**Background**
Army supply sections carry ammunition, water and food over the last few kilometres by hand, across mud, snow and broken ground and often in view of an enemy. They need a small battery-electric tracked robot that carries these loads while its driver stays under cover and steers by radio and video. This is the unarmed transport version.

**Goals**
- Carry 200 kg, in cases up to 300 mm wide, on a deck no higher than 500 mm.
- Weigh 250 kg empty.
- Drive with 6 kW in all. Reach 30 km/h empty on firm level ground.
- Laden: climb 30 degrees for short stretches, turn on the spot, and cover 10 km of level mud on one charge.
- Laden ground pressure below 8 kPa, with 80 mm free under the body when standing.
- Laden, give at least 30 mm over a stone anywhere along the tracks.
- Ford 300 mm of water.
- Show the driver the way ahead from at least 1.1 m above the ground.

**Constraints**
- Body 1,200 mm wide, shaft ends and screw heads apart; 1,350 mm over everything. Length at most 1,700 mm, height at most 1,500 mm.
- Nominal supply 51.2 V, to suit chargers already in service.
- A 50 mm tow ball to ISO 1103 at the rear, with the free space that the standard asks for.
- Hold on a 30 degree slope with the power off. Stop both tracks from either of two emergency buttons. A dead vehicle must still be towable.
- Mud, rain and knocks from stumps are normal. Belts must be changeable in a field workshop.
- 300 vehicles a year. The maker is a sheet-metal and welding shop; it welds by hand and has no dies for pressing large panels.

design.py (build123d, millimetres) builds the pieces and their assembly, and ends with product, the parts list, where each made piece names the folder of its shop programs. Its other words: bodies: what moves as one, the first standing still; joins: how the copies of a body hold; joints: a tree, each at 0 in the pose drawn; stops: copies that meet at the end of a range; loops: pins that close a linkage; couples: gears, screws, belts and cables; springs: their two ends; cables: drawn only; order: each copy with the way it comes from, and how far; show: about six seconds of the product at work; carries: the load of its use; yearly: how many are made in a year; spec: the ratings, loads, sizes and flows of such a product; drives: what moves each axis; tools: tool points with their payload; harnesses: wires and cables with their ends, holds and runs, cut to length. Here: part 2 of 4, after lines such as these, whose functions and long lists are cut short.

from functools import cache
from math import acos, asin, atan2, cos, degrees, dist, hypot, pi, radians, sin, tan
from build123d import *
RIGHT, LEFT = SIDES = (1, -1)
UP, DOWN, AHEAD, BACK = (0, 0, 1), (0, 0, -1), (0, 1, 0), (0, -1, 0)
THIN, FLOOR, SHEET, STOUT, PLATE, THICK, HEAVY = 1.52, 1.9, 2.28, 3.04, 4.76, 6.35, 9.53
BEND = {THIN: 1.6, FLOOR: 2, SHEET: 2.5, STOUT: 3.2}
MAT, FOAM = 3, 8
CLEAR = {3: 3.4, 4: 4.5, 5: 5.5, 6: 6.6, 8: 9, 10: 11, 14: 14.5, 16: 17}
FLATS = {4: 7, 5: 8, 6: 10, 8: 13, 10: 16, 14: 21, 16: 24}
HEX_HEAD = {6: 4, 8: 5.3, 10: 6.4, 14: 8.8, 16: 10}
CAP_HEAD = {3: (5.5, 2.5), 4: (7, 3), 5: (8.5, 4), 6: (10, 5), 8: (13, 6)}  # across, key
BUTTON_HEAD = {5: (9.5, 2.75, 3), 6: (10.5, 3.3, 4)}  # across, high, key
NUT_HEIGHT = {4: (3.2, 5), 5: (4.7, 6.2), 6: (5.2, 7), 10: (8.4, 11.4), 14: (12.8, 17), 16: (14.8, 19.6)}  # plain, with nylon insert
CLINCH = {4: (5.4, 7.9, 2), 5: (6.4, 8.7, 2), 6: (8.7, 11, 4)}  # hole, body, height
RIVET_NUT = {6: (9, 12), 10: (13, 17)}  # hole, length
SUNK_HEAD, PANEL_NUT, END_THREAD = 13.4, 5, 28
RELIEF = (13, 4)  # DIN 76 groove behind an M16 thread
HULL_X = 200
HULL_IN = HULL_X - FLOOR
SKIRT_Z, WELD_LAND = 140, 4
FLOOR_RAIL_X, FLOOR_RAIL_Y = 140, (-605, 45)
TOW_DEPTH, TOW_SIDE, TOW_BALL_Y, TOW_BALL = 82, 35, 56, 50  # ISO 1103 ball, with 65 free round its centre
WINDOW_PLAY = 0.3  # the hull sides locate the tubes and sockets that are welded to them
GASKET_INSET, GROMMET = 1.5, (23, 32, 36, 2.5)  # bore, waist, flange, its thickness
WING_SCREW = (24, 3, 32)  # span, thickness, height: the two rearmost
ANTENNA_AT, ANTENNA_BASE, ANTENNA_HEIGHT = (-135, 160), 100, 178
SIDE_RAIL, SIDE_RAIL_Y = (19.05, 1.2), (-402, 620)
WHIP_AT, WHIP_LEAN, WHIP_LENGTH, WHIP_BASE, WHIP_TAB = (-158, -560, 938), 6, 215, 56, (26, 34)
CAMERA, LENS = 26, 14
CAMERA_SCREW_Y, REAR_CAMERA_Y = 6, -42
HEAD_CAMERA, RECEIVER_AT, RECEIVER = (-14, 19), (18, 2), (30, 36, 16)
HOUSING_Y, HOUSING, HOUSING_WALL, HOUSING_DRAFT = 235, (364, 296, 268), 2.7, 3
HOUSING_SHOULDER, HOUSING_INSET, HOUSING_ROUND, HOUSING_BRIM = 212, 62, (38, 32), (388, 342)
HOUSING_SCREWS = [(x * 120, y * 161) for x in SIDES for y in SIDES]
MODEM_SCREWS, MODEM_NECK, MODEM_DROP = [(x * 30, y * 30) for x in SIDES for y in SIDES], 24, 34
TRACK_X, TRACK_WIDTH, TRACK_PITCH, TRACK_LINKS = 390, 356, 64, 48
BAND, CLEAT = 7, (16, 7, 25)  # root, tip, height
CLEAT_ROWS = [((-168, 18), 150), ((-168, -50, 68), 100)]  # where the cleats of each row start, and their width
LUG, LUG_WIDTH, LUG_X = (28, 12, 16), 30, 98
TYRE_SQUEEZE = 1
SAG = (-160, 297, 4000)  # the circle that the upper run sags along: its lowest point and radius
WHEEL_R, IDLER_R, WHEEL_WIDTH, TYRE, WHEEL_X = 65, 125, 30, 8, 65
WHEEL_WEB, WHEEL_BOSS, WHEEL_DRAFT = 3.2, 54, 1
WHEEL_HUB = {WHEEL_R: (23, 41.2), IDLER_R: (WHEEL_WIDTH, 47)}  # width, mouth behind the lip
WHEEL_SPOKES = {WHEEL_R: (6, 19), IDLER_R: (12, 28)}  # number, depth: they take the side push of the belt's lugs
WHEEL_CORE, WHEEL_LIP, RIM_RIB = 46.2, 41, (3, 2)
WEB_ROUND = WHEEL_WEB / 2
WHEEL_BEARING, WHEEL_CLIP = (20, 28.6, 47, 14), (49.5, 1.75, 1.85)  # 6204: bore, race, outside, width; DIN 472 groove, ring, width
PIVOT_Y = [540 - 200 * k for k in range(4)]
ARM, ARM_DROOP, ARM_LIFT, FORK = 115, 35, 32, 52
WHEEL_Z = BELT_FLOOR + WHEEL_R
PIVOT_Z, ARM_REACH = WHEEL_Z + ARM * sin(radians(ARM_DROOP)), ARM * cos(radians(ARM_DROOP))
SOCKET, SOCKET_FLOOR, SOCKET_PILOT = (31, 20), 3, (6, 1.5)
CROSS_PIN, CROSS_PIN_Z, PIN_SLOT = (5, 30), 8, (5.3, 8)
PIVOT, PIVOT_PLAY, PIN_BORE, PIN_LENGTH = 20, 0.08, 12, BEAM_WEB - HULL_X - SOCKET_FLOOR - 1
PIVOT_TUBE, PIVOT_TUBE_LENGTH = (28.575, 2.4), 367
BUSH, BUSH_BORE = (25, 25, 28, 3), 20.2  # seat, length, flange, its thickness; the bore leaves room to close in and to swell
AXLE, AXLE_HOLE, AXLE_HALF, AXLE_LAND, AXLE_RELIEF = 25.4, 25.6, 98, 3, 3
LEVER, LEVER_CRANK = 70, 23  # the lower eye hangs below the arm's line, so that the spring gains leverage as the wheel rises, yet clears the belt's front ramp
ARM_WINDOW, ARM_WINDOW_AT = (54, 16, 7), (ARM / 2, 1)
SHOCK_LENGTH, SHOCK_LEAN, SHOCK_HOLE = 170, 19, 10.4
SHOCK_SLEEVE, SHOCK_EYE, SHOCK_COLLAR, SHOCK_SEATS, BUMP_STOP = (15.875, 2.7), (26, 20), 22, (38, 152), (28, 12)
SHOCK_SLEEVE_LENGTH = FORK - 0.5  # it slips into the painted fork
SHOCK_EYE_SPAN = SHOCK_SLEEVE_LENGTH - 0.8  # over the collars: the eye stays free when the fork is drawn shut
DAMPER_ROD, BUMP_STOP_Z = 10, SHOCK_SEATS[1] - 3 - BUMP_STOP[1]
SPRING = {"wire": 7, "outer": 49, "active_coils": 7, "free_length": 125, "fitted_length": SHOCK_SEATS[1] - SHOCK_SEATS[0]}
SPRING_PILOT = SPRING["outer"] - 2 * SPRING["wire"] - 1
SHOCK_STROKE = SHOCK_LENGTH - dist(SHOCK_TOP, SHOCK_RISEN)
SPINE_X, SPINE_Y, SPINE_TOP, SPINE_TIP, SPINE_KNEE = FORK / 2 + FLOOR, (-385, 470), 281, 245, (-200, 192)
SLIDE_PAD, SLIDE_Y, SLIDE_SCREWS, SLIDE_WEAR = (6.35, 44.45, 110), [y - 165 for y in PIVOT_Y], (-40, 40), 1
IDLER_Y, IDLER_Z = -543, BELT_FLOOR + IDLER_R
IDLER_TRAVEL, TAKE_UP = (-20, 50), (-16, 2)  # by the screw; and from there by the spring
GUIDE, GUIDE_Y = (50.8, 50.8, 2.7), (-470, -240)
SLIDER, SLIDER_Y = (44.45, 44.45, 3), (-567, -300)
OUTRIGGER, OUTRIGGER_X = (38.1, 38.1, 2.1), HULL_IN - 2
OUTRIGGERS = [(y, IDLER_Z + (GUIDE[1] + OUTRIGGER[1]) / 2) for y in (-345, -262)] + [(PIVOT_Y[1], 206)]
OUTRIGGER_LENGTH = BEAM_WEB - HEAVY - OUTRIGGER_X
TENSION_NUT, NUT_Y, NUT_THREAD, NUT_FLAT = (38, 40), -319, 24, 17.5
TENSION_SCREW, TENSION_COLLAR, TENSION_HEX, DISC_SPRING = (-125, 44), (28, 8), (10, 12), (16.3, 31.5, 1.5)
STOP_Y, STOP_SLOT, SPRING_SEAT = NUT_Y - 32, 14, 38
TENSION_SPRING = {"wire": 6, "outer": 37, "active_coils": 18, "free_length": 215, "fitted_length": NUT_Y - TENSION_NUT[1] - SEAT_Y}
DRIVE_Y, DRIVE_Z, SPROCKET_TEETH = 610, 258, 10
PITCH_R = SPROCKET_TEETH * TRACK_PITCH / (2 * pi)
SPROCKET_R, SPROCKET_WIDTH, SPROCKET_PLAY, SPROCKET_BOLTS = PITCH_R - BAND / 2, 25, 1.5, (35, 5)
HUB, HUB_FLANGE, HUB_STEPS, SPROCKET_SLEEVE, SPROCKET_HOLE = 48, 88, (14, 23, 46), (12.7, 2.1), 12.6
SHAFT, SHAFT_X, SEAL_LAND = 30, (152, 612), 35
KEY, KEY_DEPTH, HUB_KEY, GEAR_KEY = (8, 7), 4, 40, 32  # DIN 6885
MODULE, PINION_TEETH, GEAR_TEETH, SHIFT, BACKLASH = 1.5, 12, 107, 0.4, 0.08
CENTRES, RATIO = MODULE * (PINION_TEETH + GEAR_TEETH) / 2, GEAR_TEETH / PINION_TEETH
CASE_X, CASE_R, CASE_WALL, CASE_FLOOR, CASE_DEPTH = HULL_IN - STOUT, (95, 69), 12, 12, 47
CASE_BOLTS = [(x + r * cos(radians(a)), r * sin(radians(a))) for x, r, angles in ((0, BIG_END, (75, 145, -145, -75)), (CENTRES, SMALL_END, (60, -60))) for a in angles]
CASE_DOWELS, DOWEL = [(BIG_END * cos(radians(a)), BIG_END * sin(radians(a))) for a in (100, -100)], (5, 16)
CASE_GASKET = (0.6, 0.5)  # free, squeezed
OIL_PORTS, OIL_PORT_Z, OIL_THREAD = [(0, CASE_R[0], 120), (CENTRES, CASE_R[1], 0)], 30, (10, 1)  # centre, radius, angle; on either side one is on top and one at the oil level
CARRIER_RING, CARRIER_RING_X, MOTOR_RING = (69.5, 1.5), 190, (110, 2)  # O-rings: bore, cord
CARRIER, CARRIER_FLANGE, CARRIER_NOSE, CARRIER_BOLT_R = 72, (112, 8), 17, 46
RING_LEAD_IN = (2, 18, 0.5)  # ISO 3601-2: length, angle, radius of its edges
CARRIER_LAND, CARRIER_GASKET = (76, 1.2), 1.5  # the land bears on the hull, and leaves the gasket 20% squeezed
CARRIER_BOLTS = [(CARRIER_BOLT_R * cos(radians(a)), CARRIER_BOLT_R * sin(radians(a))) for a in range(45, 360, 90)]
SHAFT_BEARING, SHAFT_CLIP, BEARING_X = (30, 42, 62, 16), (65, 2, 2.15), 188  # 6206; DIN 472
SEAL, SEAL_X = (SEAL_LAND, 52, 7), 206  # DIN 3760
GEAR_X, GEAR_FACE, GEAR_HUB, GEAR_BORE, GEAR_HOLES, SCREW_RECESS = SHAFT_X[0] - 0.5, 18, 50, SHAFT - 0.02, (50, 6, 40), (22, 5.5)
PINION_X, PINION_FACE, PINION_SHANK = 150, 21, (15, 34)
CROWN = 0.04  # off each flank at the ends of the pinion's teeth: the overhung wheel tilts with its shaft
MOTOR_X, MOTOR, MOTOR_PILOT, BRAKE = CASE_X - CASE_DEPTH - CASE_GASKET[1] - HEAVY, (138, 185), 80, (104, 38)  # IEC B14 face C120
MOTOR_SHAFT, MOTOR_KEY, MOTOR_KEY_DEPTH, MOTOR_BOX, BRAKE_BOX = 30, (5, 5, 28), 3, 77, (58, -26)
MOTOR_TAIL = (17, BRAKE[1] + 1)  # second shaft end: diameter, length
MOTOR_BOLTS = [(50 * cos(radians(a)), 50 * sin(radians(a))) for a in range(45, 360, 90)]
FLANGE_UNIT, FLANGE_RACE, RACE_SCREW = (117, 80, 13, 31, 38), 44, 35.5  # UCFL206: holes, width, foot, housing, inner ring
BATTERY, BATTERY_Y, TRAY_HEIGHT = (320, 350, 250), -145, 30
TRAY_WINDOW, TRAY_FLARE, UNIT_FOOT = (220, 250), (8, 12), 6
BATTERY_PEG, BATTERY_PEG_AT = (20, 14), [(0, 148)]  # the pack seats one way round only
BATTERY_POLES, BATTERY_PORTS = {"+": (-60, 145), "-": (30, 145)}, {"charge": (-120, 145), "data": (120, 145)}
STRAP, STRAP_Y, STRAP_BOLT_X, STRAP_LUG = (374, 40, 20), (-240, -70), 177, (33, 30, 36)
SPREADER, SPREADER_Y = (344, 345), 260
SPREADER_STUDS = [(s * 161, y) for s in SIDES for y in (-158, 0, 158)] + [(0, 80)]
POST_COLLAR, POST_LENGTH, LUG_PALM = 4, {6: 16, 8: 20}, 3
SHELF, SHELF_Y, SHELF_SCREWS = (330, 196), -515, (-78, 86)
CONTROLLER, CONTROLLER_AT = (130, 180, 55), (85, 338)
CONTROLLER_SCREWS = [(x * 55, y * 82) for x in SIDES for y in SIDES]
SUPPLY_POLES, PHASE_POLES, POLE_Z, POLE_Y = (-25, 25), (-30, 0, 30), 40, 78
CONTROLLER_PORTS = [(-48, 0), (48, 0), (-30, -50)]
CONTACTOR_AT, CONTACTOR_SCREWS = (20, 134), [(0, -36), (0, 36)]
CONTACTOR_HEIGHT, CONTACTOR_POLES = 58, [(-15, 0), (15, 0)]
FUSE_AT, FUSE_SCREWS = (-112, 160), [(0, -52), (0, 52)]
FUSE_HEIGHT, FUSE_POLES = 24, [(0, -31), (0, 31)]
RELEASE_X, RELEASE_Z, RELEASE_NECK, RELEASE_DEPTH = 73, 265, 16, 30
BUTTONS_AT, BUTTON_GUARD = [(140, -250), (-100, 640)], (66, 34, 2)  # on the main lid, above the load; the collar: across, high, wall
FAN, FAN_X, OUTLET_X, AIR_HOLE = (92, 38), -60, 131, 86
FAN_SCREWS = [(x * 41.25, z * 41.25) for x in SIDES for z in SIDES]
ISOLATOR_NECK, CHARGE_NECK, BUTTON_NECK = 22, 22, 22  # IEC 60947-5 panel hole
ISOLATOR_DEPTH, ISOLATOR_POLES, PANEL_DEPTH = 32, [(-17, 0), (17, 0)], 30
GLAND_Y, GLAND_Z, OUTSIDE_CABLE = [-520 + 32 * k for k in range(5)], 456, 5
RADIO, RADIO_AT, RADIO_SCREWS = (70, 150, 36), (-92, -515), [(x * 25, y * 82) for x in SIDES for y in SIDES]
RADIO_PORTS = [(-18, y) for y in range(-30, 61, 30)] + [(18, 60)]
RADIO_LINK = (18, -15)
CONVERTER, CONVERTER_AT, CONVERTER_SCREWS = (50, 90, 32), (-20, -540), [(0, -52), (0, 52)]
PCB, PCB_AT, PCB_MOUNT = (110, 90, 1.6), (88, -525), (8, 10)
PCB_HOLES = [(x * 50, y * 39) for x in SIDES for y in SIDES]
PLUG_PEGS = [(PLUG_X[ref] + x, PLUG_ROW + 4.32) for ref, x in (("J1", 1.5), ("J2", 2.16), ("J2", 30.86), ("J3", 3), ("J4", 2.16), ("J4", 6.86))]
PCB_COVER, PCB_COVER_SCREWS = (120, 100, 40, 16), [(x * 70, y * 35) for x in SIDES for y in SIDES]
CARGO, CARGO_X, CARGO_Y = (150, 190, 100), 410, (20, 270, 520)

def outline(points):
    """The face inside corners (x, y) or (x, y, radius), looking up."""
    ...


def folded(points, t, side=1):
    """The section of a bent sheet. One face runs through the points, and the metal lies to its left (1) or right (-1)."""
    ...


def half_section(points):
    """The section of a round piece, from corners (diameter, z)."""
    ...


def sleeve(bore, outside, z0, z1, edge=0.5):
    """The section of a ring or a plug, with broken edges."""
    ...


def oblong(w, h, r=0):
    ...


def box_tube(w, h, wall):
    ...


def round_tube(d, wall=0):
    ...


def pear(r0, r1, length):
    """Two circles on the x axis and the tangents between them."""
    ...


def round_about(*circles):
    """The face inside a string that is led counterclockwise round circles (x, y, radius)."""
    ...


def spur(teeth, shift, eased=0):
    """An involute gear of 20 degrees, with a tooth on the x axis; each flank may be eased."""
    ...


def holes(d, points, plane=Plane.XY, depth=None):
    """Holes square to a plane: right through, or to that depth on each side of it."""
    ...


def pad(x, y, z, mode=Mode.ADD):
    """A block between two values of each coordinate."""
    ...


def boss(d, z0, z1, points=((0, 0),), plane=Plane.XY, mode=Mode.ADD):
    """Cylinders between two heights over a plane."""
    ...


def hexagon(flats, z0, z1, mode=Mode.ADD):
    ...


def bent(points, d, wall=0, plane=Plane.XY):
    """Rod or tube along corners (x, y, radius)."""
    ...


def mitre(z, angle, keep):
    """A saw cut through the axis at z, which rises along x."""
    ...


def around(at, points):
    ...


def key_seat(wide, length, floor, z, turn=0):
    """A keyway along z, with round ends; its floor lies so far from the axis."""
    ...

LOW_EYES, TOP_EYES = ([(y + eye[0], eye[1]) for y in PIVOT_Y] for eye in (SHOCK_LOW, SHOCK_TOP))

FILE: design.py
def housing_form(skin):
    """The form that the housing is drawn over, grown by a skin."""
    draft = radians(HOUSING_DRAFT)
    lean = HOUSING_SHOULDER * tan(draft)
    roof = atan2(HOUSING_INSET - lean, HOUSING[2] - HOUSING_SHOULDER)
    grown = lambda z, inset, a, b: (z + skin * sin((a + b) / 2) / cos((b - a) / 2), inset - skin * cos((a + b) / 2) / cos((b - a) / 2))
    levels = [(0, -skin), grown(HOUSING_SHOULDER, lean, draft, roof), grown(HOUSING[2], HOUSING_INSET, roof, pi / 2)]
    with BuildPart() as p:
        loft([Plane.XY.offset(z) * oblong(HOUSING[0] - 2 * inset, HOUSING[1] - 2 * inset, HOUSING_ROUND[0] + skin) for z, inset in levels], ruled=True)
        fillet([e for e in p.edges().filter_by(Plane.XY) if e.center().Z > 1], HOUSING_ROUND[1] + skin)
    return p.part


def make_housing():
    outside, inside = housing_form(HOUSING_WALL), housing_form(0)
    with BuildPart() as p:
        add(outside)
        extrude(oblong(*HOUSING_BRIM), HOUSING_WALL)
        add(inside, mode=Mode.SUBTRACT)
        holes(6, HOUSING_SCREWS, depth=5)
    return p.part


# ---------------------------------------------------------------- suspension and tensioner

def make_pin_socket():
    """Its pilot stands in a hole of the hull side; its cross pin keeps the pivot pin from turning."""
    (d, length), (pilot, long), bore = SOCKET, SOCKET_PILOT, BUSH_BORE
    with BuildPart() as p:
        revolve(half_section([(0, -long), (pilot - 0.6, -long), (pilot, 0.3 - long), (pilot, 0), (d - 1, 0), (d, 0.5), (d, length - 0.5), (d - 1, length),
                              (bore + 2, length), (bore, length - 1), (bore, SOCKET_FLOOR), (0, SOCKET_FLOOR)]))
        holes(CROSS_PIN[0], [(0, CROSS_PIN_Z)], Plane.XZ, d)
    return p.part


def make_pivot_pin():
    """Its slotted inner end straddles the socket's cross pin, which holds it against the bolt; its outer end bears on the lower beam."""
    d, end = PIVOT - PIVOT_PLAY, PIN_LENGTH
    with BuildPart() as p:
        revolve(half_section([(PIN_BORE, 0), (d - 2, 0), (d, 1), (d, end - 0.3), (d - 0.6, end), (PIN_BORE, end)]))
        holes(14, [(0, 0)], Plane.XY.offset(PIN_LENGTH), END_THREAD)
        pad((-PIN_SLOT[0] / 2, PIN_SLOT[0] / 2), (-d, d), (0, PIN_SLOT[1]), Mode.SUBTRACT)
    return p.part


def make_pivot_tube():
    (d, wall), length, seat = PIVOT_TUBE, PIVOT_TUBE_LENGTH, BUSH[0]
    end = [(d - 2 * wall, BUSH[1] + 2), (seat, BUSH[1] + 1), (seat, 0.5), (seat + 1, 0), (d, 0)]
    with BuildPart() as p:
        revolve(half_section(end + [(u, length - z) for u, z in end[::-1]]))
    return p.part


def make_pivot_bush():
    bore, seat, length, flange, lip = BUSH_BORE, BUSH[0] + 0.08, *BUSH[1:]
    with BuildPart() as p:
        revolve(half_section([(bore + 1, -lip), (flange, -lip), (flange, 0), (seat, 0), (seat, length - 1), (seat - 1, length), (bore + 1, length), (bore, length - 0.5), (bore, 0.5 - lip)]))
    return p.part


def make_arm_plate():
    eye = (LEVER * cos(radians(LEVER_CRANK)), LEVER * sin(radians(LEVER_CRANK)))
    with BuildPart() as p:
        extrude(round_about((0, 0, 21), (ARM, 0, 20), (*eye, 15)), PLATE / 2, both=True)
        holes(PIVOT_TUBE[0] + 0.25, [(0, 0)])
        holes(AXLE_HOLE, [(ARM, 0)])
        holes(SHOCK_HOLE, [eye])
        extrude(Pos(ARM_WINDOW_AT) * oblong(*ARM_WINDOW), PLATE, both=True, mode=Mode.SUBTRACT)
    return p.part


def make_shock_sleeve():
    """The bolt clamps it in the fork, and the damper's eye turns on it. 45 Nm gives 23 kN; it yields at 40."""
    with BuildPart() as p:
        extrude(round_tube(*SHOCK_SLEEVE), SHOCK_SLEEVE_LENGTH)
    return p.part


def spine(section):
    """An angle and a flat cheek are welded into a channel inside the belt, which is too deep to fold in one. It straddles the outriggers and holds the upper eyes of the spring units.

    It is deepest at the rear, where it takes the moment of blows on the idler.
    """
    (back, front), (wide, high, _), (y, z) = SPINE_Y, OUTRIGGER, OUTRIGGERS[-1]
    edge = [SPINE_KNEE, (y - wide / 2, z + high / 2), (y + wide / 2, z + high / 2), (front, SPINE_TIP), (front, SPINE_KNEE[1])]
    extrude(Plane.XZ.offset(-front) * section, front - back)
    extrude(Plane.YZ * outline(edge), FORK, both=True, mode=Mode.SUBTRACT)
    for y, z in OUTRIGGERS[:-1]:
        extrude(Plane.YZ * Pos(y, z - high / 2) * oblong(wide + WINDOW_PLAY, 2 * high, 4), FORK, both=True, mode=Mode.SUBTRACT)
    holes(SHOCK_HOLE, TOP_EYES, Plane.YZ)


def make_spine():
    with BuildPart() as p:
        spine(folded([(-SPINE_X - WELD_LAND, SPINE_TOP), (SPINE_X, SPINE_TOP), (SPINE_X, SPINE_KNEE[1])], FLOOR, -1))
        holes(CLINCH[6][0], [(0, y + dy) for y in SLIDE_Y for dy in SLIDE_SCREWS], Plane.XY.offset(SPINE_TOP), 5)
    return p.part


def make_spine_cheek():
    low, top = SPINE_KNEE[1], SPINE_TOP - FLOOR
    with BuildPart() as p:
        spine(Pos(FLOOR / 2 - SPINE_X, (low + top) / 2) * oblong(FLOOR, top - low))
    return p.part


def make_slide_pad():
    """They keep the belt's upper run off the spine when it whips. x is up."""
    thick, wide, length = SLIDE_PAD
    with BuildPart() as p:
        extrude(oblong(thick, wide), length, both=True)
        mitre((thick - length) / 2, 45, Keep.TOP)
        mitre((length - thick) / 2, -45, Keep.BOTTOM)
        with Locations(Plane.YZ.offset(thick / 2)), Locations(*[(0, z) for z in SLIDE_SCREWS]):
            CounterSinkHole(CLEAR[6] / 2, SUNK_HEAD / 2 + SLIDE_WEAR, counter_sink_angle=90)
    return p.part


AXLE_SHOULDER, AXLE_SEAT_END = WHEEL_X - WHEEL_BEARING[3] / 2, WHEEL_X + WHEEL_BEARING[3] / 2 - 1


def make_wheel_axle():
    """Each end: the bearing's seat, a land that centres the washer, and the thread. The nut is tightened to 60 Nm."""
    seat, land = WHEEL_BEARING[0] - 0.01, AXLE_SEAT_END + AXLE_LAND
    end = [(AXLE, AXLE_SHOULDER), (seat, AXLE_SHOULDER), (seat, AXLE_SEAT_END - 0.5), (seat - 1, AXLE_SEAT_END), (16, AXLE_SEAT_END), (16, land), (RELIEF[0], land),
           (RELIEF[0], land + AXLE_RELIEF), (16, land + AXLE_RELIEF), (16, AXLE_HALF - 1.5), (13, AXLE_HALF), (0, AXLE_HALF)]
    with BuildPart() as p:
        revolve(half_section(end + [(d, -z) for d, z in end[::-1]]))
    return p.part


def rim_line(radius):
    """The face between a wheel and its tyre, from edge to edge: drafted, with a rib that keys the tyre against side scrub."""
    rim, w, (wide, high) = 2 * (radius - TYRE), WHEEL_WIDTH / 2, RIM_RIB
    half = [(rim + 2 * high, wide / 2), (rim, wide / 2), (rim - 2 * w * tan(radians(WHEEL_DRAFT)), w)]
    return [(d, -z) for d, z in half[::-1]] + half


def wheel(radius, bored=True):
    """A moulded wheel: boss, web with windows, ribs and rim. The bearing seat and its groove are bored afterwards."""
    (hub, mouth), (spokes, deep) = WHEEL_HUB[radius], WHEEL_SPOKES[radius]
    rim, w, h, web = 2 * (radius - TYRE), WHEEL_WIDTH / 2, hub / 2, WHEEL_WEB / 2
    lean, inner = 2 * tan(radians(WHEEL_DRAFT)), rim - 2 * WHEEL_WEB - 1
    seat, b = WHEEL_BEARING[2] - 0.1, WHEEL_BEARING[3] / 2
    upper = [(inner + lean * w, w), (inner, web, WEB_ROUND), (WHEEL_BOSS + lean * h, web, WEB_ROUND), (WHEEL_BOSS, h)]
    core = [(WHEEL_CORE + lean * (h + b), h), (WHEEL_CORE, 0.5 - b), (WHEEL_LIP, 0.5 - b), (mouth, -h)]
    with BuildPart() as p:
        revolve(half_section([*rim_line(radius), *upper, *core, *[(d, -z, *r) for d, z, *r in upper[::-1]]]))
        rib = Plane.YZ.offset(WHEEL_BOSS / 2 - 2) * outline([(1.2, 0), (1, deep / 2), (-1, deep / 2), (-1.2, 0), (-1, -deep / 2), (1, -deep / 2)])
        for k in range(spokes):
            extrude(Rot(0, 0, 360 * (k + 0.5) / spokes) * rib, (inner - WHEEL_BOSS) / 2 + 4)
        window = (inner - WHEEL_BOSS) * 0.84 / spokes
        with PolarLocations((inner + WHEEL_BOSS) / 4 + window / 4, spokes):
            Cone(window, window + 0.1, web, align=(Align.CENTER, Align.CENTER, Align.MIN), mode=Mode.SUBTRACT)
            Cone(window + 0.1, window, web, align=(Align.CENTER, Align.CENTER, Align.MAX), mode=Mode.SUBTRACT)
        if bored:
            groove, _, wide = WHEEL_CLIP
            revolve(half_section([(0, -b), (seat, -b), (seat, b), (groove, b), (groove, b + wide), (seat, b + wide), (seat, h - 0.5), (seat + 1, h), (0, h)]), mode=Mode.SUBTRACT)
    return p.part


def tyre(radius):
    """Vulcanised onto its primed wheel."""
    w = WHEEL_WIDTH / 2
    with BuildPart() as p:
        revolve(half_section([*rim_line(radius), (2 * radius, w, 4), (2 * radius, -w, 4)]))
    return p.part


def make_road_wheel():
    return wheel(WHEEL_R)


def make_idler_wheel():
    return wheel(IDLER_R)


def make_road_tyre():
    return tyre(WHEEL_R)


def make_idler_tyre():
    return tyre(IDLER_R)


def make_shock_spring():
    """47 N/mm. At the axle it gives 300 N as fitted, 770 N at half lift and 1280 N on the bump stop.

    With 200 kg aboard the front wheels stand at 26 of their 60 mm, and reach the stops at 2 g.
    A full stroke takes the wire from 200 to 840 MPa, so it is shot-peened against fatigue.
    """
    with BuildPart() as p:
        extrude(round_tube(SPRING["outer"], SPRING["wire"]), SPRING["fitted_length"])
    return p.part


def make_bump_stop():
    with BuildPart() as p:
        boss(BUMP_STOP[0], 0, BUMP_STOP[1])
        holes(DAMPER_ROD - 0.3, [(0, 0)])
    return p.part


def make_outrigger():
    with BuildPart() as p:
        extrude(box_tube(*OUTRIGGER), OUTRIGGER_LENGTH)
    return p.part


def make_outrigger_plug():
    """It shuts the tube's end. Its thread and the top beam's holes are drilled after welding, from one jig that stands on the pin sockets."""
    with BuildPart() as p:
        extrude(oblong(OUTRIGGER[0] - 2, OUTRIGGER[1] - 2, 4), HEAVY)
        holes(10, [(0, 0)])
    return p.part


GUIDE_SLOT, SLIDER_SLOT = ((STOP_Y + way * (a + b) / 2, b - a + CAP_HEAD[8][0]) for way, (a, b) in ((1, IDLER_TRAVEL), (-1, TAKE_UP)))  # middle, length


def make_idler_guide():
    with BuildPart() as p:
        extrude(Plane.XZ.offset(-GUIDE_Y[1]) * box_tube(*GUIDE), GUIDE_Y[1] - GUIDE_Y[0])
        with BuildSketch(Plane.YZ), Locations((GUIDE_SLOT[0], 0)):
            SlotOverall(GUIDE_SLOT[1], STOP_SLOT)
        extrude(amount=GUIDE[0], mode=Mode.SUBTRACT)
    return p.part


def make_guide_cap():
    with BuildPart() as p:
        extrude(oblong(GUIDE[0] - 2, GUIDE[1] - 2, 5), THICK)
        holes(16.3, [(0, 0)])
    return p.part


def make_idler_slider():
    with BuildPart() as p:
        extrude(Plane.XZ.offset(-SLIDER_Y[1]) * box_tube(*SLIDER), SLIDER_Y[1] - SLIDER_Y[0])
        holes(AXLE_HOLE, [(IDLER_Y, 0)], Plane.YZ, SLIDER[0])
        with BuildSketch(Plane.YZ), Locations((SLIDER_SLOT[0], 0)):
            SlotOverall(SLIDER_SLOT[1], STOP_SLOT)
        extrude(amount=SLIDER[0], mode=Mode.SUBTRACT)
    return p.part


def make_tension_nut():
    """It slides inside the slider and presses the spring. The stop screw on its flat keeps it from turning, and shows how far the spring is set."""
    d, length = TENSION_NUT
    with BuildPart() as p:
        revolve(half_section([(17, 0), (d - 2, 0), (d, 1), (d, length - 1), (d - 2, length), (18, length), (18, NUT_THREAD + 1), (16, NUT_THREAD), (16, 0.5)]))
        pad((NUT_FLAT, d), (-d, d), (0, length), Mode.SUBTRACT)
        boss(8, 0, d, [(0, NUT_Y - STOP_Y)], Plane.YZ, Mode.SUBTRACT)
    return p.part


def make_spring_seat():
    """It lies against the idler's axle."""
    with BuildPart() as p:
        boss(SPRING_SEAT, 0, PLATE)
        holes(10, [(0, 0)])
    return p.part


def make_tension_spring():
    """25 N/mm: it holds the belt at 600 N as set, 500 N laden, and 420 N with all wheels on their stops, which frees 29 mm of belt."""
    with BuildPart() as p:
        extrude(round_tube(TENSION_SPRING["outer"], TENSION_SPRING["wire"]), TENSION_SPRING["fitted_length"])
    return p.part


def make_tension_screw():
    """Its collar bears on the guide's cap at z = 0, braked by a disc spring. A 10 mm spanner turns it, and is short enough to swing inside the belt."""
    (tip, end), (collar, thick), (flats, long), (neck, wide) = TENSION_SCREW, TENSION_COLLAR, TENSION_HEX, RELIEF
    with BuildPart() as p:
        revolve(half_section([(0, tip), (neck, tip), (16, tip + 1.5), (16, -thick - wide), (neck, -thick - wide), (neck, -thick), (collar, -thick), (collar, 0), (16, 0),
                              (16, end - long - 3), (neck, end - long - 1.5), (neck, end - long), (0, end - long)]))
        hexagon(flats, end - long, end)
    return p.part


# ---------------------------------------------------------------- track drive

HUB_X = [TRACK_X + e * LUG_X - SPROCKET_WIDTH / 2 - HUB_STEPS[1] for e in (-1, 1)]
KEYWAYS = [(SHAFT_X[0] + GEAR_KEY / 2, GEAR_KEY + KEY[0])] + [(x + HUB_STEPS[2] / 2, HUB_KEY) for x in HUB_X]  # middle, length; the gear's two run out of the shaft's end
KEY_TOP = SHAFT / 2 - KEY_DEPTH + KEY[1]
SHAFT_SHOULDER = BEARING_X + SHAFT_BEARING[3]


def make_drive_shaft():
    """z is the distance from the vehicle's middle."""
    (inner, outer), slip, seat = SHAFT_X, SHAFT - 0.03, SHAFT + 0.01
    with BuildPart() as p:
        revolve(half_section([(0, inner), (seat - 2, inner), (seat, inner + 1), (seat, SHAFT_SHOULDER), (SEAL_LAND - 1, SHAFT_SHOULDER),
                              (SEAL_LAND, SHAFT_SHOULDER + 1.5), (SEAL_LAND, HUB_X[0]), (slip, HUB_X[0]), (slip, outer - 1), (slip - 2, outer), (0, outer)]))
        for z, length in KEYWAYS:
            key_seat(KEY[0], length, SHAFT / 2 - KEY_DEPTH, z)
        key_seat(KEY[0], KEYWAYS[0][1], SHAFT / 2 - KEY_DEPTH, KEYWAYS[0][0], 180)
        holes(8, [(0, 0)], Plane.XY.offset(inner), END_THREAD)
    return p.part


def make_sprocket_hub():
    neck, face, end = HUB_STEPS
    with BuildPart() as p:
        revolve(half_section([(SHAFT + 1, 0), (HUB - 1, 0), (HUB, 0.5), (HUB, neck), (HUB_FLANGE, neck), (HUB_FLANGE, face), (HUB - 0.1, face), (HUB - 0.1, end - 1), (HUB - 2.1, end),
                              (SHAFT + 1, end), (SHAFT, end - 0.5), (SHAFT, 0.5)]))
        pad((0, KEY_TOP + 0.3), (-KEY[0] / 2, KEY[0] / 2), (0, end), Mode.SUBTRACT)
        with PolarLocations(*SPROCKET_BOLTS, start_angle=36):
            Hole(4)
        boss(6, 0, HUB, [(0, neck / 2)], Plane.YZ, Mode.SUBTRACT)
    return p.part


def make_sprocket():
    (root, tip, high), play = LUG, SPROCKET_PLAY
    floor, flare = SPROCKET_R - high - play, (root - tip) / 2 / high
    pocket = outline([(floor, -tip / 2 - play, 5), (floor + 30, -tip / 2 - play - 30 * flare), (floor + 30, tip / 2 + play + 30 * flare), (floor, tip / 2 + play, 5)])
    with BuildPart() as p:
        boss(2 * SPROCKET_R, 0, SPROCKET_WIDTH)
        for k in range(SPROCKET_TEETH):
            extrude(Rot(0, 0, 360 * k / SPROCKET_TEETH) * pocket, SPROCKET_WIDTH, mode=Mode.SUBTRACT)
        holes(HUB, [(0, 0)])
        with PolarLocations(*SPROCKET_BOLTS, start_angle=36):
            Hole(SPROCKET_HOLE / 2)
    return p.part


def make_sprocket_sleeve():
    """The bolt clamps it between ring and hub, so that the plastic bears no preload, and is driven by the sleeves' flanks."""
    with BuildPart() as p:
        extrude(round_tube(*SPROCKET_SLEEVE), SPROCKET_WIDTH)
    return p.part


def make_sprocket_ring():
    with BuildPart() as p:
        boss(HUB_FLANGE + 4, 0, STOUT)
        holes(HUB + 1, [(0, 0)])
        with PolarLocations(*SPROCKET_BOLTS, start_angle=36):
            Hole(CLEAR[8] / 2)
    return p.part


def make_bearing_carrier():
    """Its spigot centres the gear case; its nose shields the seal from mud."""
    (flange, thick), inner, spigot = CARRIER_FLANGE, CASE_X - CASE_FLOOR - HULL_X, CARRIER - 0.04
    seat, start, (groove, _, wide) = SHAFT_BEARING[2], BEARING_X - HULL_X, SHAFT_CLIP
    shoulder, lip, ring = start + SHAFT_BEARING[3], SEAL_X + SEAL[2] - HULL_X, CARRIER_RING_X - HULL_X
    with BuildPart() as p:
        revolve(half_section([(seat + 1, inner), (spigot - 1, inner), (spigot, inner + 0.5),
                              (spigot, ring - 1), (CARRIER_RING[0], ring - 1), (CARRIER_RING[0], ring + 1), (spigot, ring + 1), (spigot, 0), (CARRIER_LAND[0], 0), CARRIER_LAND,
                              (flange, CARRIER_LAND[1]), (flange, thick), (CARRIER, thick), (CARRIER, CARRIER_NOSE - 2),
                              (CARRIER - 4, CARRIER_NOSE), (SEAL_LAND + 2, CARRIER_NOSE), (SEAL_LAND + 2, lip), (SEAL[1], lip), (SEAL[1], shoulder + 1), (SEAL[1] + 2, shoulder),
                              (seat, shoulder), (seat, start), (groove, start), (groove, start - wide), (seat, start - wide), (seat, inner + 0.5)]))
        holes(CLEAR[8], CARRIER_BOLTS)
    return p.part


def make_carrier_gasket():
    with BuildPart() as p:
        boss(CARRIER_FLANGE[0] - 1, 0, CARRIER_GASKET)
        holes(CARRIER_LAND[0] + 0.5, [(0, 0)])
        holes(CLEAR[8], CARRIER_BOLTS)
    return p.part


OIL_PLANES = [Plane(Pos(x, 0, OIL_PORT_Z) * Rot(0, 0, a) * Pos(r, 0, 0) * Rot(0, 90, 0)) for x, r, a in OIL_PORTS]


def case_mouth():
    """Corners (diameter, z) from the gear case's back into its bore: a cone with rounded edges, which squeezes the carrier's oiled O-ring in."""
    length, angle, edge = RING_LEAD_IN
    return [(CARRIER_LAND[0], 0), (CARRIER + 2 * length * tan(radians(angle)), 0, edge), (CARRIER, length, edge), (CARRIER, CASE_FLOOR)]


def make_gear_case():
    """The wheel dips in gear oil, filled to the level plug; old oil is drawn off through the same port."""
    with BuildPart() as p:
        extrude(pear(*CASE_R, CENTRES), CASE_DEPTH)
        extrude(Plane.XY.offset(CASE_FLOOR) * pear(CASE_R[0] - CASE_WALL, CASE_R[1] - CASE_WALL, CENTRES), CASE_DEPTH, mode=Mode.SUBTRACT)
        revolve(half_section([(0, -1), (CARRIER_LAND[0], -1), *case_mouth(), (0, CASE_FLOOR)]), mode=Mode.SUBTRACT)
        holes(8, CARRIER_BOLTS)
        holes(CLEAR[6], CASE_BOLTS)
        holes(DOWEL[0] - 0.02, CASE_DOWELS, Plane.XY.offset(CASE_DEPTH), DOWEL[1] / 2 + 1)
        for port in OIL_PLANES:
            holes(OIL_THREAD[0], [(0, 0)], port, CASE_WALL + 1)
    return p.part


def make_case_gasket():
    with BuildPart() as p:
        extrude(pear(*CASE_R, CENTRES), CASE_GASKET[0])
        extrude(pear(CASE_R[0] - CASE_WALL, CASE_R[1] - CASE_WALL, CENTRES), CASE_GASKET[0], mode=Mode.SUBTRACT)
        holes(CLEAR[6], CASE_BOLTS)
        holes(CLEAR[5], CASE_DOWELS)
    return p.part


def make_motor_plate():
    """The motor stands on z = 0; the gear case lies against the upper face."""
    with BuildPart() as p:
        extrude(pear(*CASE_R, CENTRES), HEAVY)
        holes(MOTOR_PILOT, [(CENTRES, 0)])
        holes(6, CASE_BOLTS)
        holes(DOWEL[0] + 0.03, CASE_DOWELS)
        holes(SCREW_RECESS[0], [(0, 0)], Plane.XY.offset(HEAVY), SCREW_RECESS[1])
        with Locations(*[(CENTRES + x, y, HEAVY) for x, y in MOTOR_BOLTS]):
            CounterSinkHole(CLEAR[6] / 2, SUNK_HEAD / 2, counter_sink_angle=90)
    return p.part


def make_gear_wheel():
    """It is drawn warm onto a tight seat; its two keys bear 83 MPa at 180 Nm."""
    length = BEARING_X - GEAR_X
    with BuildPart() as p:
        extrude(spur(GEAR_TEETH, -SHIFT), GEAR_FACE, UP)
        revolve(half_section([(0, GEAR_FACE), (GEAR_HUB, GEAR_FACE), (GEAR_HUB, length - 2), (SHAFT_BEARING[1] - 1, length), (0, length)]))
        revolve(half_section([(0, 0), (SHAFT + 1, 0), (GEAR_BORE, 0.5), (GEAR_BORE, length - 0.5), (SHAFT + 1, length), (0, length)]), mode=Mode.SUBTRACT)
        pad((-KEY_TOP - 0.3, KEY_TOP + 0.3), (-KEY[0] / 2, KEY[0] / 2), (0, length), Mode.SUBTRACT)
        with PolarLocations(*GEAR_HOLES[:2], start_angle=30):
            Hole(GEAR_HOLES[2] / 2)
    return p.part


def make_pinion():
    """Its crowned teeth are cut on a shank that is pressed into the motor's hollow shaft; the key bears 61 MPa at 21 Nm."""
    d, length = PINION_SHANK[0] + 0.02, PINION_SHANK[1]
    with BuildPart() as p:
        loft([Plane.XY.offset(z) * spur(PINION_TEETH, SHIFT, eased) for z, eased in ((0, CROWN), (PINION_FACE / 2, 0), (PINION_FACE, CROWN))])
        revolve(half_section([(0, 0), (0, -length), (d - 1, -length), (d, 1 - length), (d, 0)]))
        key_seat(MOTOR_KEY[0], MOTOR_KEY[2], PINION_SHANK[0] / 2 - MOTOR_KEY_DEPTH, -length / 2)
    return p.part

# ---------------------------------------------------------------- mounts of the electrics

def make_battery_tray():
    """Its flared lips lead the pack to its seat."""
    x, y, corner = BATTERY[0] / 2 + 3, BATTERY[1] / 2 + 3, THIN + BEND[THIN]
    out, top = TRAY_FLARE[0], TRAY_HEIGHT + TRAY_FLARE[1]
    channel = lambda w: folded([(-w - out, top), (-w, TRAY_HEIGHT), (-w, 0), (w, 0), (w, TRAY_HEIGHT), (w + out, top)], THIN)
    with BuildPart() as p:
        extrude(Plane.XZ * channel(x), y - corner, both=True)
        extrude(Plane.YZ * channel(y), x - corner, both=True)
        extrude(oblong(*TRAY_WINDOW, 20), THIN, mode=Mode.SUBTRACT)
        holes(BATTERY_PEG[0] + 6, BATTERY_PEG_AT)
    return p.part


def make_battery_mat():
    with BuildPart() as p:
        extrude(oblong(BATTERY[0] - 2, BATTERY[1] - 2, 6), MAT)
        extrude(oblong(*TRAY_WINDOW, 20), MAT, mode=Mode.SUBTRACT)
        holes(BATTERY_PEG[0] + 6, BATTERY_PEG_AT)
    return p.part


def make_strap_lug():
    reach, drop, wide = STRAP_LUG
    with BuildPart() as p:
        extrude(Plane.XZ * folded([(0, -drop), (0, 0), (-reach, 0)], SHEET), wide / 2, both=True)
        holes(CLINCH[6][0], [(STRAP_BOLT_X - HULL_IN, 0)])
    return p.part


def make_battery_strap():
    length, wide, high = STRAP
    with BuildPart() as p:
        extrude(Plane.YZ * folded([(-wide / 2, high), (-wide / 2, 0), (wide / 2, 0), (wide / 2, high)], SHEET), length / 2, both=True)
        holes(7, [(s * STRAP_BOLT_X, 0) for s in SIDES])
    return p.part


def make_strap_pad():
    with BuildPart() as p:
        extrude(oblong(BATTERY[0] - 20, STRAP[1] - 12, 3), FOAM)
    return p.part


CONTROLLER_SPOTS = [(s * CONTROLLER_AT[0], CONTROLLER_AT[1]) for s in SIDES]
SPREADER_TAPS = [q for at in CONTROLLER_SPOTS for q in around(at, CONTROLLER_SCREWS)] + around(CONTACTOR_AT, CONTACTOR_SCREWS) + around(FUSE_AT, FUSE_SCREWS)
SHELF_TAPS = around(RADIO_AT, RADIO_SCREWS) + around(CONVERTER_AT, CONVERTER_SCREWS)


def make_heat_spreader():
    """It is bedded on the hull floor with thermal compound, and leads the controllers' heat out through the belly."""
    with BuildPart() as p:
        extrude(oblong(*SPREADER, 10), THICK)
        holes(7, SPREADER_STUDS)
        holes(5, around((0, -SPREADER_Y), SPREADER_TAPS))
    return p.part


def make_radio_shelf():
    with BuildPart() as p:
        extrude(oblong(*SHELF, 10), PLATE)
        holes(7, [(s * FLOOR_RAIL_X, y) for s in SIDES for y in SHELF_SCREWS])
        holes(4, around((0, -SHELF_Y), SHELF_TAPS + around(PCB_AT, PCB_COVER_SCREWS)))
        holes(3, around((0, -SHELF_Y), around(PCB_AT, PCB_HOLES)))
    return p.part


def make_control_board():
    with BuildPart() as p:
        extrude(oblong(*PCB[:2]), PCB[2])
        holes(3.2, PCB_HOLES)
        holes(3, PLUG_PEGS)
    return p.part


def make_board_cover():
    wide, long, high, flange = PCB_COVER
    x = wide / 2
    with BuildPart() as p:
        extrude(Plane.XZ * folded([(-x - flange, THIN), (-x, THIN), (-x, high), (x, high), (x, THIN), (x + flange, THIN)], THIN, -1), long / 2, both=True)
        holes(CLEAR[4], PCB_COVER_SCREWS)
    return p.part


# ---------------------------------------------------------------- standard parts

def shank(d, length):
    revolve(half_section([(0, 0), (0, -length), (d - 1, -length), (d, 0.5 - length), (d, 0)]))


@cache
def make_hex_bolt(d, length):
    with BuildPart() as p:
        shank(d, length)
        hexagon(FLATS[d], 0, HEX_HEAD[d])
    return p.part


@cache
def make_cap_screw(d, length):
    with BuildPart() as p:
        shank(d, length)
        boss(CAP_HEAD[d][0], 0, d)
        hexagon(CAP_HEAD[d][1], 0.45 * d, d, Mode.SUBTRACT)
    return p.part


@cache
def make_button_screw(d, length):
    across, high, key = BUTTON_HEAD[d]
    with BuildPart() as p:
        shank(d, length)
        revolve(half_section([(0, 0), (across, 0), (across, 0.2 * high), (0.8 * across, 0.65 * high), (0.48 * across, high), (0, high)]))
        hexagon(key, 0.35 * high, high, Mode.SUBTRACT)
    return p.part


def make_sunk_screw(length):
    with BuildPart() as p:
        shank(6, length)
        revolve(half_section([(0, 0), (SUNK_HEAD, 0), (6, 3 - SUNK_HEAD / 2), (0, 3 - SUNK_HEAD / 2)]))
        hexagon(4, -2.5, 0, Mode.SUBTRACT)
    return p.part


def make_set_screw():
    with BuildPart() as p:
        shank(6, 6)
        hexagon(3, -2.5, 0, Mode.SUBTRACT)
    return p.part


def make_tapping_screw():
    with BuildPart() as p:
        revolve(half_section([(0, -13), (0.6, -13), (2.9, -10.7), (2.9, 0), (5.5, 0), (5.5, 1.4), (3.6, 2.4), (0, 2.4)]))
    return p.part


def make_wing_screw():
    span, thick, high = WING_SCREW
    with BuildPart() as p:
        shank(6, 10)
        revolve(half_section([(0, 0), (14, 0), (14, 3), (8, 8), (8, high / 2), (0, high / 2)]))
        extrude(Plane.YZ * outline([(-3, high / 3), (3, high / 3), (span / 2, high - 8, 4), (span / 2, high, 4), (-span / 2, high, 4), (-span / 2, high - 8, 4)]), thick / 2, both=True)
    return p.part


def make_clinch_stud():
    with BuildPart() as p:
        revolve(half_section([(0, 0), (6, 0), (6, 15.4), (4.8, 16), (0, 16)]))
    return p.part


def make_level_plug():
    with BuildPart() as p:
        shank(OIL_THREAD[0], 8)
        hexagon(5, -4, 0, Mode.SUBTRACT)
    return p.part


def make_filler_plug():
    with BuildPart() as p:
        shank(OIL_THREAD[0], 10)
        hexagon(13, 0, 5)
        boss(12, 5, 12)
    return p.part


@cache
def make_terminal_nut(d):
    """A serrated flange nut under a moulded cap, which covers the post's end."""
    deep = POST_LENGTH[d] - LUG_PALM + 1
    with BuildPart() as p:
        boss(2 * d, 0, 1.5)
        hexagon(FLATS[d], 0, d)
        revolve(half_section([(0, d), (FLATS[d] - 1, d), (FLATS[d] - 1, deep + 1.5, 2), (0, deep + 1.5)]))
        holes(d, [(0, 0)], depth=deep)
    return p.part


def make_o_ring(bore, cord):
    with BuildPart() as p:
        Torus((bore + cord) / 2, cord / 2)
    return p.part


def make_eye_bolt():
    with BuildPart() as p:
        shank(6, 13)
        revolve(half_section([(0, 0), (20, 0), (20, 3), (12, 7), (0, 7)]))
        with Locations(Pos(0, 0, 19) * Rot(0, 90, 0)):
            Torus(14, 4)
    return p.part


@cache
def make_nut(d, locking=True):
    plain, high = NUT_HEIGHT[d]
    with BuildPart() as p:
        hexagon(FLATS[d], 0, plain)
        if locking:
            revolve(half_section([(0, plain), (0.94 * FLATS[d], plain), (0.8 * FLATS[d], high), (0, high)]))
        holes(d, [(0, 0)])
    return p.part


@cache
def make_panel_nut(d, flats):
    with BuildPart() as p:
        hexagon(flats, 0, PANEL_NUT)
        holes(d, [(0, 0)])
    return p.part


@cache
def make_clinch_nut(d):
    hole, body, high = CLINCH[d]
    with BuildPart() as p:
        revolve(half_section([(d, -0.9), (hole, -0.9), (hole, 0), (body, 0), (body, high), (d, high)]))
    return p.part


@cache
def make_ring(bore, outside, z0, z1):
    with BuildPart() as p:
        boss(outside, z0, z1)
        boss(bore, z0, z1, mode=Mode.SUBTRACT)
    return p.part


def make_washer(bore, outside, thick):
    return make_ring(bore, outside, 0, thick)


def make_rivet_nut(d):
    return make_ring(d, RIVET_NUT[d][0], -RIVET_NUT[d][1], 0)


def make_dowel():
    with BuildPart() as p:
        revolve(sleeve(0, DOWEL[0], 0, DOWEL[1], 0.4))
    return p.part


def make_board_mount():
    with BuildPart() as p:
        shank(3, 4.5)
        boss(PCB_MOUNT[0], 0, PCB_MOUNT[1])
        holes(3, [(0, 0)], Plane.XY.offset(PCB_MOUNT[1]), 4.5)
    return p.part


def make_circlip(groove, thick):
    with BuildPart() as p:
        extrude(round_tube(groove, 4.2), thick)
        pad((0, groove), (-4, 4), (0, thick), Mode.SUBTRACT)
    return p.part


def make_key(wide, high, length):
    """It lies along z, on x = 0."""
    with BuildPart() as p:
        with BuildSketch(Plane.YZ):
            SlotOverall(length, wide, rotation=90)
        extrude(amount=high)
    return p.part


def make_square_key(wide, high, length):
    with BuildPart() as p:
        pad((0, high), (-wide / 2, wide / 2), (-length / 2, length / 2))
    return p.part


def make_shaft_seal():
    bore, outside, wide = SEAL
    with BuildPart() as p:
        revolve(half_section([(bore, 0), (bore + 4, 0), (bore + 4, wide - 2), (outside - 4, wide - 2), (outside - 4, 0), (outside, 0), (outside, wide), (bore, wide)]))
    return p.part


def make_rail_plug():
    d, wall = SIDE_RAIL
    with BuildPart() as p:
        revolve(half_section([(0, 0), (d - 6, 0), (d - 6, -11), (d - 2 * wall - 1, -11), (d - 2 * wall + 0.08, -9), (d - 2 * wall + 0.08, 0), (d, 0), (d, 3, 2), (0, 3)]))
    return p.part


def make_grommet():
    bore, waist, flange, lip = GROMMET
    with BuildPart() as p:
        revolve(half_section([(bore, lip), (flange, lip, 1.5), (flange, 0), (waist, 0), (waist, -FLOOR), (flange, -FLOOR), (flange, -FLOOR - lip, 1.5), (bore, -FLOOR - lip)]))
    return p.part


def make_gland():
    with BuildPart() as p:
        revolve(half_section([(0, -8), (16, -8), (16, 0), (15.2, 0), (15.2, 5.5), (21.2, 5.5), (21.2, 19), (15.2, 25), (0, 25)]))
        hexagon(19, 0, 3.5)
        holes(OUTSIDE_CABLE + 0.2, [(0, 0)])
    return p.part


# ---------------------------------------------------------------- bought units

def belt_line(shift=0.0):
    """The belt's pitch line as edges in (y, z), from the sprocket on, moved outward by shift."""
    lift = BAND / 2 - TYRE_SQUEEZE
    rounds = [(DRIVE_Y, DRIVE_Z, PITCH_R), (SAG[0], SAG[1] + SAG[2], -SAG[2]), (IDLER_Y, IDLER_Z, IDLER_R + lift), (PIVOT_Y[0] - ARM_REACH, WHEEL_Z, WHEEL_R + lift)]
    pairs = list(zip(rounds, rounds[1:] + rounds[:1]))
    normals = [atan2(b[1] - a[1], b[0] - a[0]) - pi / 2 - asin((b[2] - a[2]) / dist(a[:2], b[:2])) for a, b in pairs]
    spot = lambda c, a: (c[0] + (c[2] + shift) * cos(a), c[1] + (c[2] + shift) * sin(a))
    edges = []
    for k, (a, b) in enumerate(pairs):
        start, end = normals[k - 1], normals[k]
        wrap = (end - start) % (2 * pi) - (2 * pi if a[2] < 0 else 0)
        edges += [Edge.make_three_point_arc(spot(a, start), spot(a, start + wrap / 2), spot(a, end)), Edge.make_line(spot(a, end), spot(b, end))]
    return edges


def make_track():
    line = Wire(belt_line())
    links = [Plane.YZ * Location(line @ (k / TRACK_LINKS), degrees(atan2((way := line % (k / TRACK_LINKS)).Y, way.X))) for k in range(TRACK_LINKS)]
    tooth = lambda root, tip, high, s: outline([(-root / 2, 0), (root / 2, 0), (root / 2, s * BAND / 2.5), (tip / 2, s * (BAND / 2 + high)), (-tip / 2, s * (BAND / 2 + high)), (-root / 2, s * BAND / 2.5)])
    cleat, lug = tooth(*CLEAT, -1), tooth(*LUG, 1)
    with BuildPart() as p:
        extrude(Plane.YZ * Face(Wire(belt_line(BAND / 2)), [Wire(belt_line(-BAND / 2))]), TRACK_WIDTH / 2, both=True)
        for row, (starts, wide) in enumerate(CLEAT_ROWS):
            extrude([Pos(x, 0, 0) * at * cleat for at in links[row::2] for x in starts], wide, (1, 0, 0))
        extrude([Pos(s * LUG_X - LUG_WIDTH / 2, 0, 0) * at * lug for at in links for s in SIDES], LUG_WIDTH, (1, 0, 0))
    return p.part


def damper_eye(z):
    """A bushed eye with the two collars that centre it in its fork."""
    boss(SHOCK_EYE[0], -SHOCK_EYE[1] / 2, SHOCK_EYE[1] / 2, [(0, z)], Plane.YZ)
    boss(SHOCK_COLLAR, -SHOCK_EYE_SPAN / 2, SHOCK_EYE_SPAN / 2, [(0, z)], Plane.YZ)
    holes(SHOCK_SLEEVE[0] + 0.2, [(0, z)], Plane.YZ, FORK)


def make_damper_body():
    seat, mouth, bore = SHOCK_SEATS[0], BUMP_STOP_Z - SHOCK_STROKE, DAMPER_ROD + 0.1
    with BuildPart() as p:
        revolve(half_section([(0, 8), (14, 8), (14, 13), (28, 15), (28, seat - 6), (48, seat - 6), (48, seat), (SPRING_PILOT, seat), (SPRING_PILOT, seat + 4), (28, seat + 4),
                              (28, mouth), (bore, mouth), (bore, 18), (0, 18)]))
        damper_eye(0)
    return p.part


def make_damper_rod():
    seat, tip = SHOCK_SEATS[1], 20 + SHOCK_STROKE
    with BuildPart() as p:
        revolve(half_section([(0, tip), (DAMPER_ROD, tip), (DAMPER_ROD, seat - 3), (SPRING_PILOT, seat - 3), (SPRING_PILOT, seat), (48, seat), (48, seat + 4),
                              (14, seat + 4), (14, SHOCK_LENGTH - 8), (0, SHOCK_LENGTH - 8)]))
        damper_eye(SHOCK_LENGTH)
    return p.part


def make_flange_housing():
    span, wide, foot, high, _ = FLANGE_UNIT
    with BuildPart() as p:
        extrude([Rot(0, 0, a) * pear(wide / 2 - 1, 15.5, span / 2) for a in (0, 180)], foot)
        boss(wide, 0, high)
        holes(FLANGE_RACE + 0.1, [(0, 0)])
        holes(16, [(s * span / 2, 0) for s in SIDES])
    return p.part


def make_flange_race():
    with BuildPart() as p:
        revolve(sleeve(SHAFT, FLANGE_RACE, 2, 2 + FLANGE_UNIT[4]))
        boss(6, 0, FLANGE_RACE, [(0, RACE_SCREW)], Plane.YZ, Mode.SUBTRACT)
    return p.part


def make_motor_stator():
    """The flange face is z = 0, and the leads leave along x."""
    (d, length), nose, tail, (ring, cord) = MOTOR, MOTOR_SHAFT + 0.1, MOTOR_TAIL[0] + 0.1, MOTOR_RING
    groove = [(ring, 0), (ring, -0.75 * cord), (ring + 2.8 * cord, -0.75 * cord), (ring + 2.8 * cord, 0)]
    with BuildPart() as p:
        revolve(half_section([(nose, 3), (MOTOR_PILOT - 1, 3), (MOTOR_PILOT - 0.04, 2.5), (MOTOR_PILOT - 0.04, 0), *groove, (d - 4, 0), (d, -2), (d, -20), (d - 14, -20), (d - 14, 20 - length),
                              (d, 20 - length), (d, 2 - length), (d - 4, -length), (tail, -length), (tail, 24 - length), (72, 24 - length), (72, -24), (nose, -24)]))
        with Locations((0, 0, -length / 2)), PolarLocations(d / 2 - 5, 24):
            Box(9, 3, length - 40)
        pad((d / 2 - 10, MOTOR_BOX), (-16, 16), (-125, -22))
        holes(6, MOTOR_BOLTS, depth=14)
    return p.part


def make_motor_rotor():
    """Its tail runs through the brake, and stands on the press's anvil while the pinion goes in, so that the motor's bearings take none of the force."""
    end, length, (bore, deep), (tail, reach) = PINION_X - MOTOR_X, MOTOR[1], PINION_SHANK, MOTOR_TAIL
    with BuildPart() as p:
        revolve(half_section([(0, end - deep - 1), (bore, end - deep - 1), (bore, end - 0.3), (bore + 0.6, end), (MOTOR_SHAFT, end), (MOTOR_SHAFT, -24.2), (70, -24.2), (70, 24.2 - length),
                              (tail, 24.2 - length), (tail, -length - reach), (0, -length - reach)]))
        pad((0, bore / 2 - MOTOR_KEY_DEPTH + MOTOR_KEY[1] + 0.3), (-MOTOR_KEY[0] / 2, MOTOR_KEY[0] / 2), (end - deep, end), Mode.SUBTRACT)
    return p.part


def make_brake_magnet():
    """Its lead leaves along x, and the cable of its hand release along -y."""
    (d, length), (reach, z), tail = BRAKE, BRAKE_BOX, MOTOR_TAIL[0] + 0.1
    with BuildPart() as p:
        revolve(half_section([(24, 0), (d, 0), (d, 3 - length), (d - 6, -length), (tail, -length), (tail, -22), (24, -22), (24, -16.2), (88, -16.2), (88, -5.8), (24, -5.8)]))
        pad((d / 2 - 4, reach), (-8, 8), (z - 8, z + 8))
        boss(12, d / 2 - 4, reach, [(0, z)], Plane.XZ)
    return p.part


def make_brake_release():
    """Pulled and turned, it holds one brake open, so that a dead vehicle can be towed. z = 0 is the wall's outer face."""
    with BuildPart() as p:
        revolve(half_section([(0, -RELEASE_DEPTH), (10, -RELEASE_DEPTH), (10, -10), (RELEASE_NECK, -10), (RELEASE_NECK, 0), (24, 0), (24, 3), (12, 3), (12, 12), (34, 14), (34, 20, 3), (0, 20)]))
    return p.part


def make_tow_ball():
    with BuildPart() as p:
        shank(16, 30)
        revolve(half_section([(0, 0), (42, 0), (42, 7), (28, 12), (28, 36), (0, 36)]))
        with Locations((0, 0, 48)):
            Sphere(TOW_BALL / 2)
        split(bisect_by=Plane.XY.offset(71), keep=Keep.BOTTOM)
    return p.part


def studs(d, z, points, way=1):
    """Terminal posts on collars, long enough for two lugs and a nut."""
    boss(2 * d + 2, z, z + way * POST_COLLAR, points)
    boss(d, z, z + way * (POST_COLLAR + POST_LENGTH[d]), points)


def make_battery():
    high = BATTERY[2]
    with BuildPart() as p:
        extrude(oblong(*BATTERY[:2], 8), high)
        studs(8, high, BATTERY_POLES.values())
        boss(28, high, high + 6, BATTERY_PORTS.values())
        boss(BATTERY_PEG[0], -BATTERY_PEG[1], 0, BATTERY_PEG_AT)
        for s in SIDES:
            pad((s * 100, s * 125), (-55, 35), (high - 20, high), Mode.SUBTRACT)
    return p.part


def make_motor_controller():
    wide, long, high = CONTROLLER
    with BuildPart() as p:
        extrude(oblong(wide, long, 6), UNIT_FOOT)
        extrude(oblong(wide - 4, long - 32, 8), high)
        for way, poles in ((1, SUPPLY_POLES), (-1, PHASE_POLES)):
            boss(14, 0, way * POLE_Y, [(x, POLE_Z) for x in poles], Plane.XZ)
            boss(6, 0, way * (POLE_Y + POST_LENGTH[6]), [(x, POLE_Z) for x in poles], Plane.XZ)
        boss(16, high, high + 6, CONTROLLER_PORTS)
        holes(CLEAR[5], CONTROLLER_SCREWS)
    return p.part


def make_contactor():
    with BuildPart() as p:
        extrude(oblong(30, 88, 10), UNIT_FOOT)
        boss(56, 0, CONTACTOR_HEIGHT)
        studs(8, CONTACTOR_HEIGHT, CONTACTOR_POLES)
        holes(CLEAR[5], CONTACTOR_SCREWS)
    return p.part


def make_fuse_block():
    with BuildPart() as p:
        extrude(oblong(40, 120, 6), UNIT_FOOT)
        extrude(oblong(40, 88, 4), FUSE_HEIGHT)
        pad((-11, 11), (-16, 16), (FUSE_HEIGHT, FUSE_HEIGHT + 10))
        studs(8, FUSE_HEIGHT, FUSE_POLES)
        holes(CLEAR[5], FUSE_SCREWS)
    return p.part


def make_isolator():
    """It goes in from inside; z = 0 is the wall's inner face."""
    with BuildPart() as p:
        boss(58, -ISOLATOR_DEPTH, 0)
        boss(ISOLATOR_NECK, 0, 10)
        extrude(Plane.XZ * outline([(-7, 10), (7, 10), (10, 30, 4), (-10, 30, 4)]), 3, both=True)
        studs(8, -ISOLATOR_DEPTH, ISOLATOR_POLES, -1)
    return p.part


def make_charge_socket():
    with BuildPart() as p:
        revolve(half_section([(0, -PANEL_DEPTH), (20, -PANEL_DEPTH), (20, -14), (CHARGE_NECK, -14), (CHARGE_NECK, 0), (34, 0), (34, 4), (30, 4), (30, 18, 3), (0, 18)]))
    return p.part


def make_stop_button():
    with BuildPart() as p:
        revolve(half_section([(0, -PANEL_DEPTH), (20, -PANEL_DEPTH), (20, -14), (BUTTON_NECK, -14), (BUTTON_NECK, 0), (30, 0), (30, 10), (18, 10), (18, 18), (40, 18), (40, 32, 9), (0, 32)]))
    return p.part


def make_button_guard():
    """Two cheeks as high as the mushroom: a hand strikes between them, a load doesn't."""
    d, high, wall = BUTTON_GUARD
    with BuildPart() as p:
        revolve(half_section([(BUTTON_NECK + 0.4, 0), (d - 8, 0), (d, high), (d - 2 * wall, high), (d - 8 - 2 * wall, wall), (BUTTON_NECK + 0.4, wall)]))
        pad((-d / 3, d / 3), (-d, d), (high / 3, high), Mode.SUBTRACT)
    return p.part


def make_fan():
    wide, deep = FAN
    with BuildPart() as p:
        extrude(oblong(wide, wide, 5), deep)
        holes(wide - 4, [(0, 0)])
        boss(40, 4, deep)
        with Locations((0, 0, deep - 2)), PolarLocations(wide / 4, 4):
            Box(wide / 2 - 1, 4, 4)
        holes(CLEAR[4], FAN_SCREWS)
    return p.part


def make_radio():
    wide, long, high = RADIO
    with BuildPart() as p:
        extrude(oblong(wide, long + 28, 5), UNIT_FOOT)
        extrude(oblong(wide, long, 5), high)
        boss(11, high, high + 6, RADIO_PORTS)
        boss(16, high, high + 6, [RADIO_LINK])
        holes(CLEAR[4], RADIO_SCREWS)
    return p.part


def make_converter():
    wide, long, high = CONVERTER
    with BuildPart() as p:
        extrude(oblong(24, long + 28, 5), UNIT_FOOT)
        extrude(oblong(wide, long, 3), high)
        with Locations((0, 0, high)), GridLocations(8, 0, 5, 1):
            Box(4, long, 12, mode=Mode.SUBTRACT)
        holes(CLEAR[4], CONVERTER_SCREWS)
    return p.part


def make_modem():
    """A flat aerial with its modem, on a column; its socket looks down into the hull."""
    with BuildPart() as p:
        extrude(oblong(80, 80, 8), UNIT_FOOT)
        boss(MODEM_NECK, -MODEM_DROP, 0)
        boss(40, 0, 150)
        extrude(Plane.XY.offset(150) * oblong(250, 190, 20), 30)
        holes(CLEAR[5], MODEM_SCREWS, depth=10)
    return p.part


def make_camera():
    """It looks along y, and stands on z = 0."""
    with BuildPart() as p:
        extrude(oblong(CAMERA, CAMERA, 2), CAMERA)
        boss(LENS, -CAMERA / 2 - 6, 0, [(0, CAMERA / 2)], Plane.XZ)
        holes(4, [(0, CAMERA_SCREW_Y)], depth=7)
    return p.part


def make_receiver():
    with BuildPart() as p:
        extrude(oblong(*RECEIVER[:2], 3), RECEIVER[2])
        extrude(oblong(18, 18, 2), RECEIVER[2] + 4)
    return p.part


def make_short_antenna():
    d, high = ANTENNA_BASE, ANTENNA_HEIGHT
    with BuildPart() as p:
        revolve(half_section([(0, 0), (d, 0), (d, 18, 5), (48, 30, 10), (34, 46), (24, 46), (24, 96), (16, 102), (13, high, 4), (0, high)]))
    return p.part


def make_whip_antenna():
    with BuildPart() as p:
        revolve(half_section([(0, -WHIP_BASE), (10, -WHIP_BASE), (14, 8 - WHIP_BASE), (14, 0), (10, 0), (10, 12), (6, 24), (2.5, 26), (2.5, WHIP_LENGTH - 8), (6, WHIP_LENGTH - 6),
                              (6, WHIP_LENGTH, 2.5), (0, WHIP_LENGTH)]))
    return p.part


def make_cargo_case():
    wide, long, high = CARGO
    with BuildPart() as p:
        extrude(oblong(wide, long, 40), high)
        fillet(p.edges().group_by(Axis.Z)[-1], 22)
        bent([(-45, high - 4), (-38, high + 22, 10), (38, high + 22, 10), (45, high - 4)], 10, plane=Plane.XZ)
    return p.part
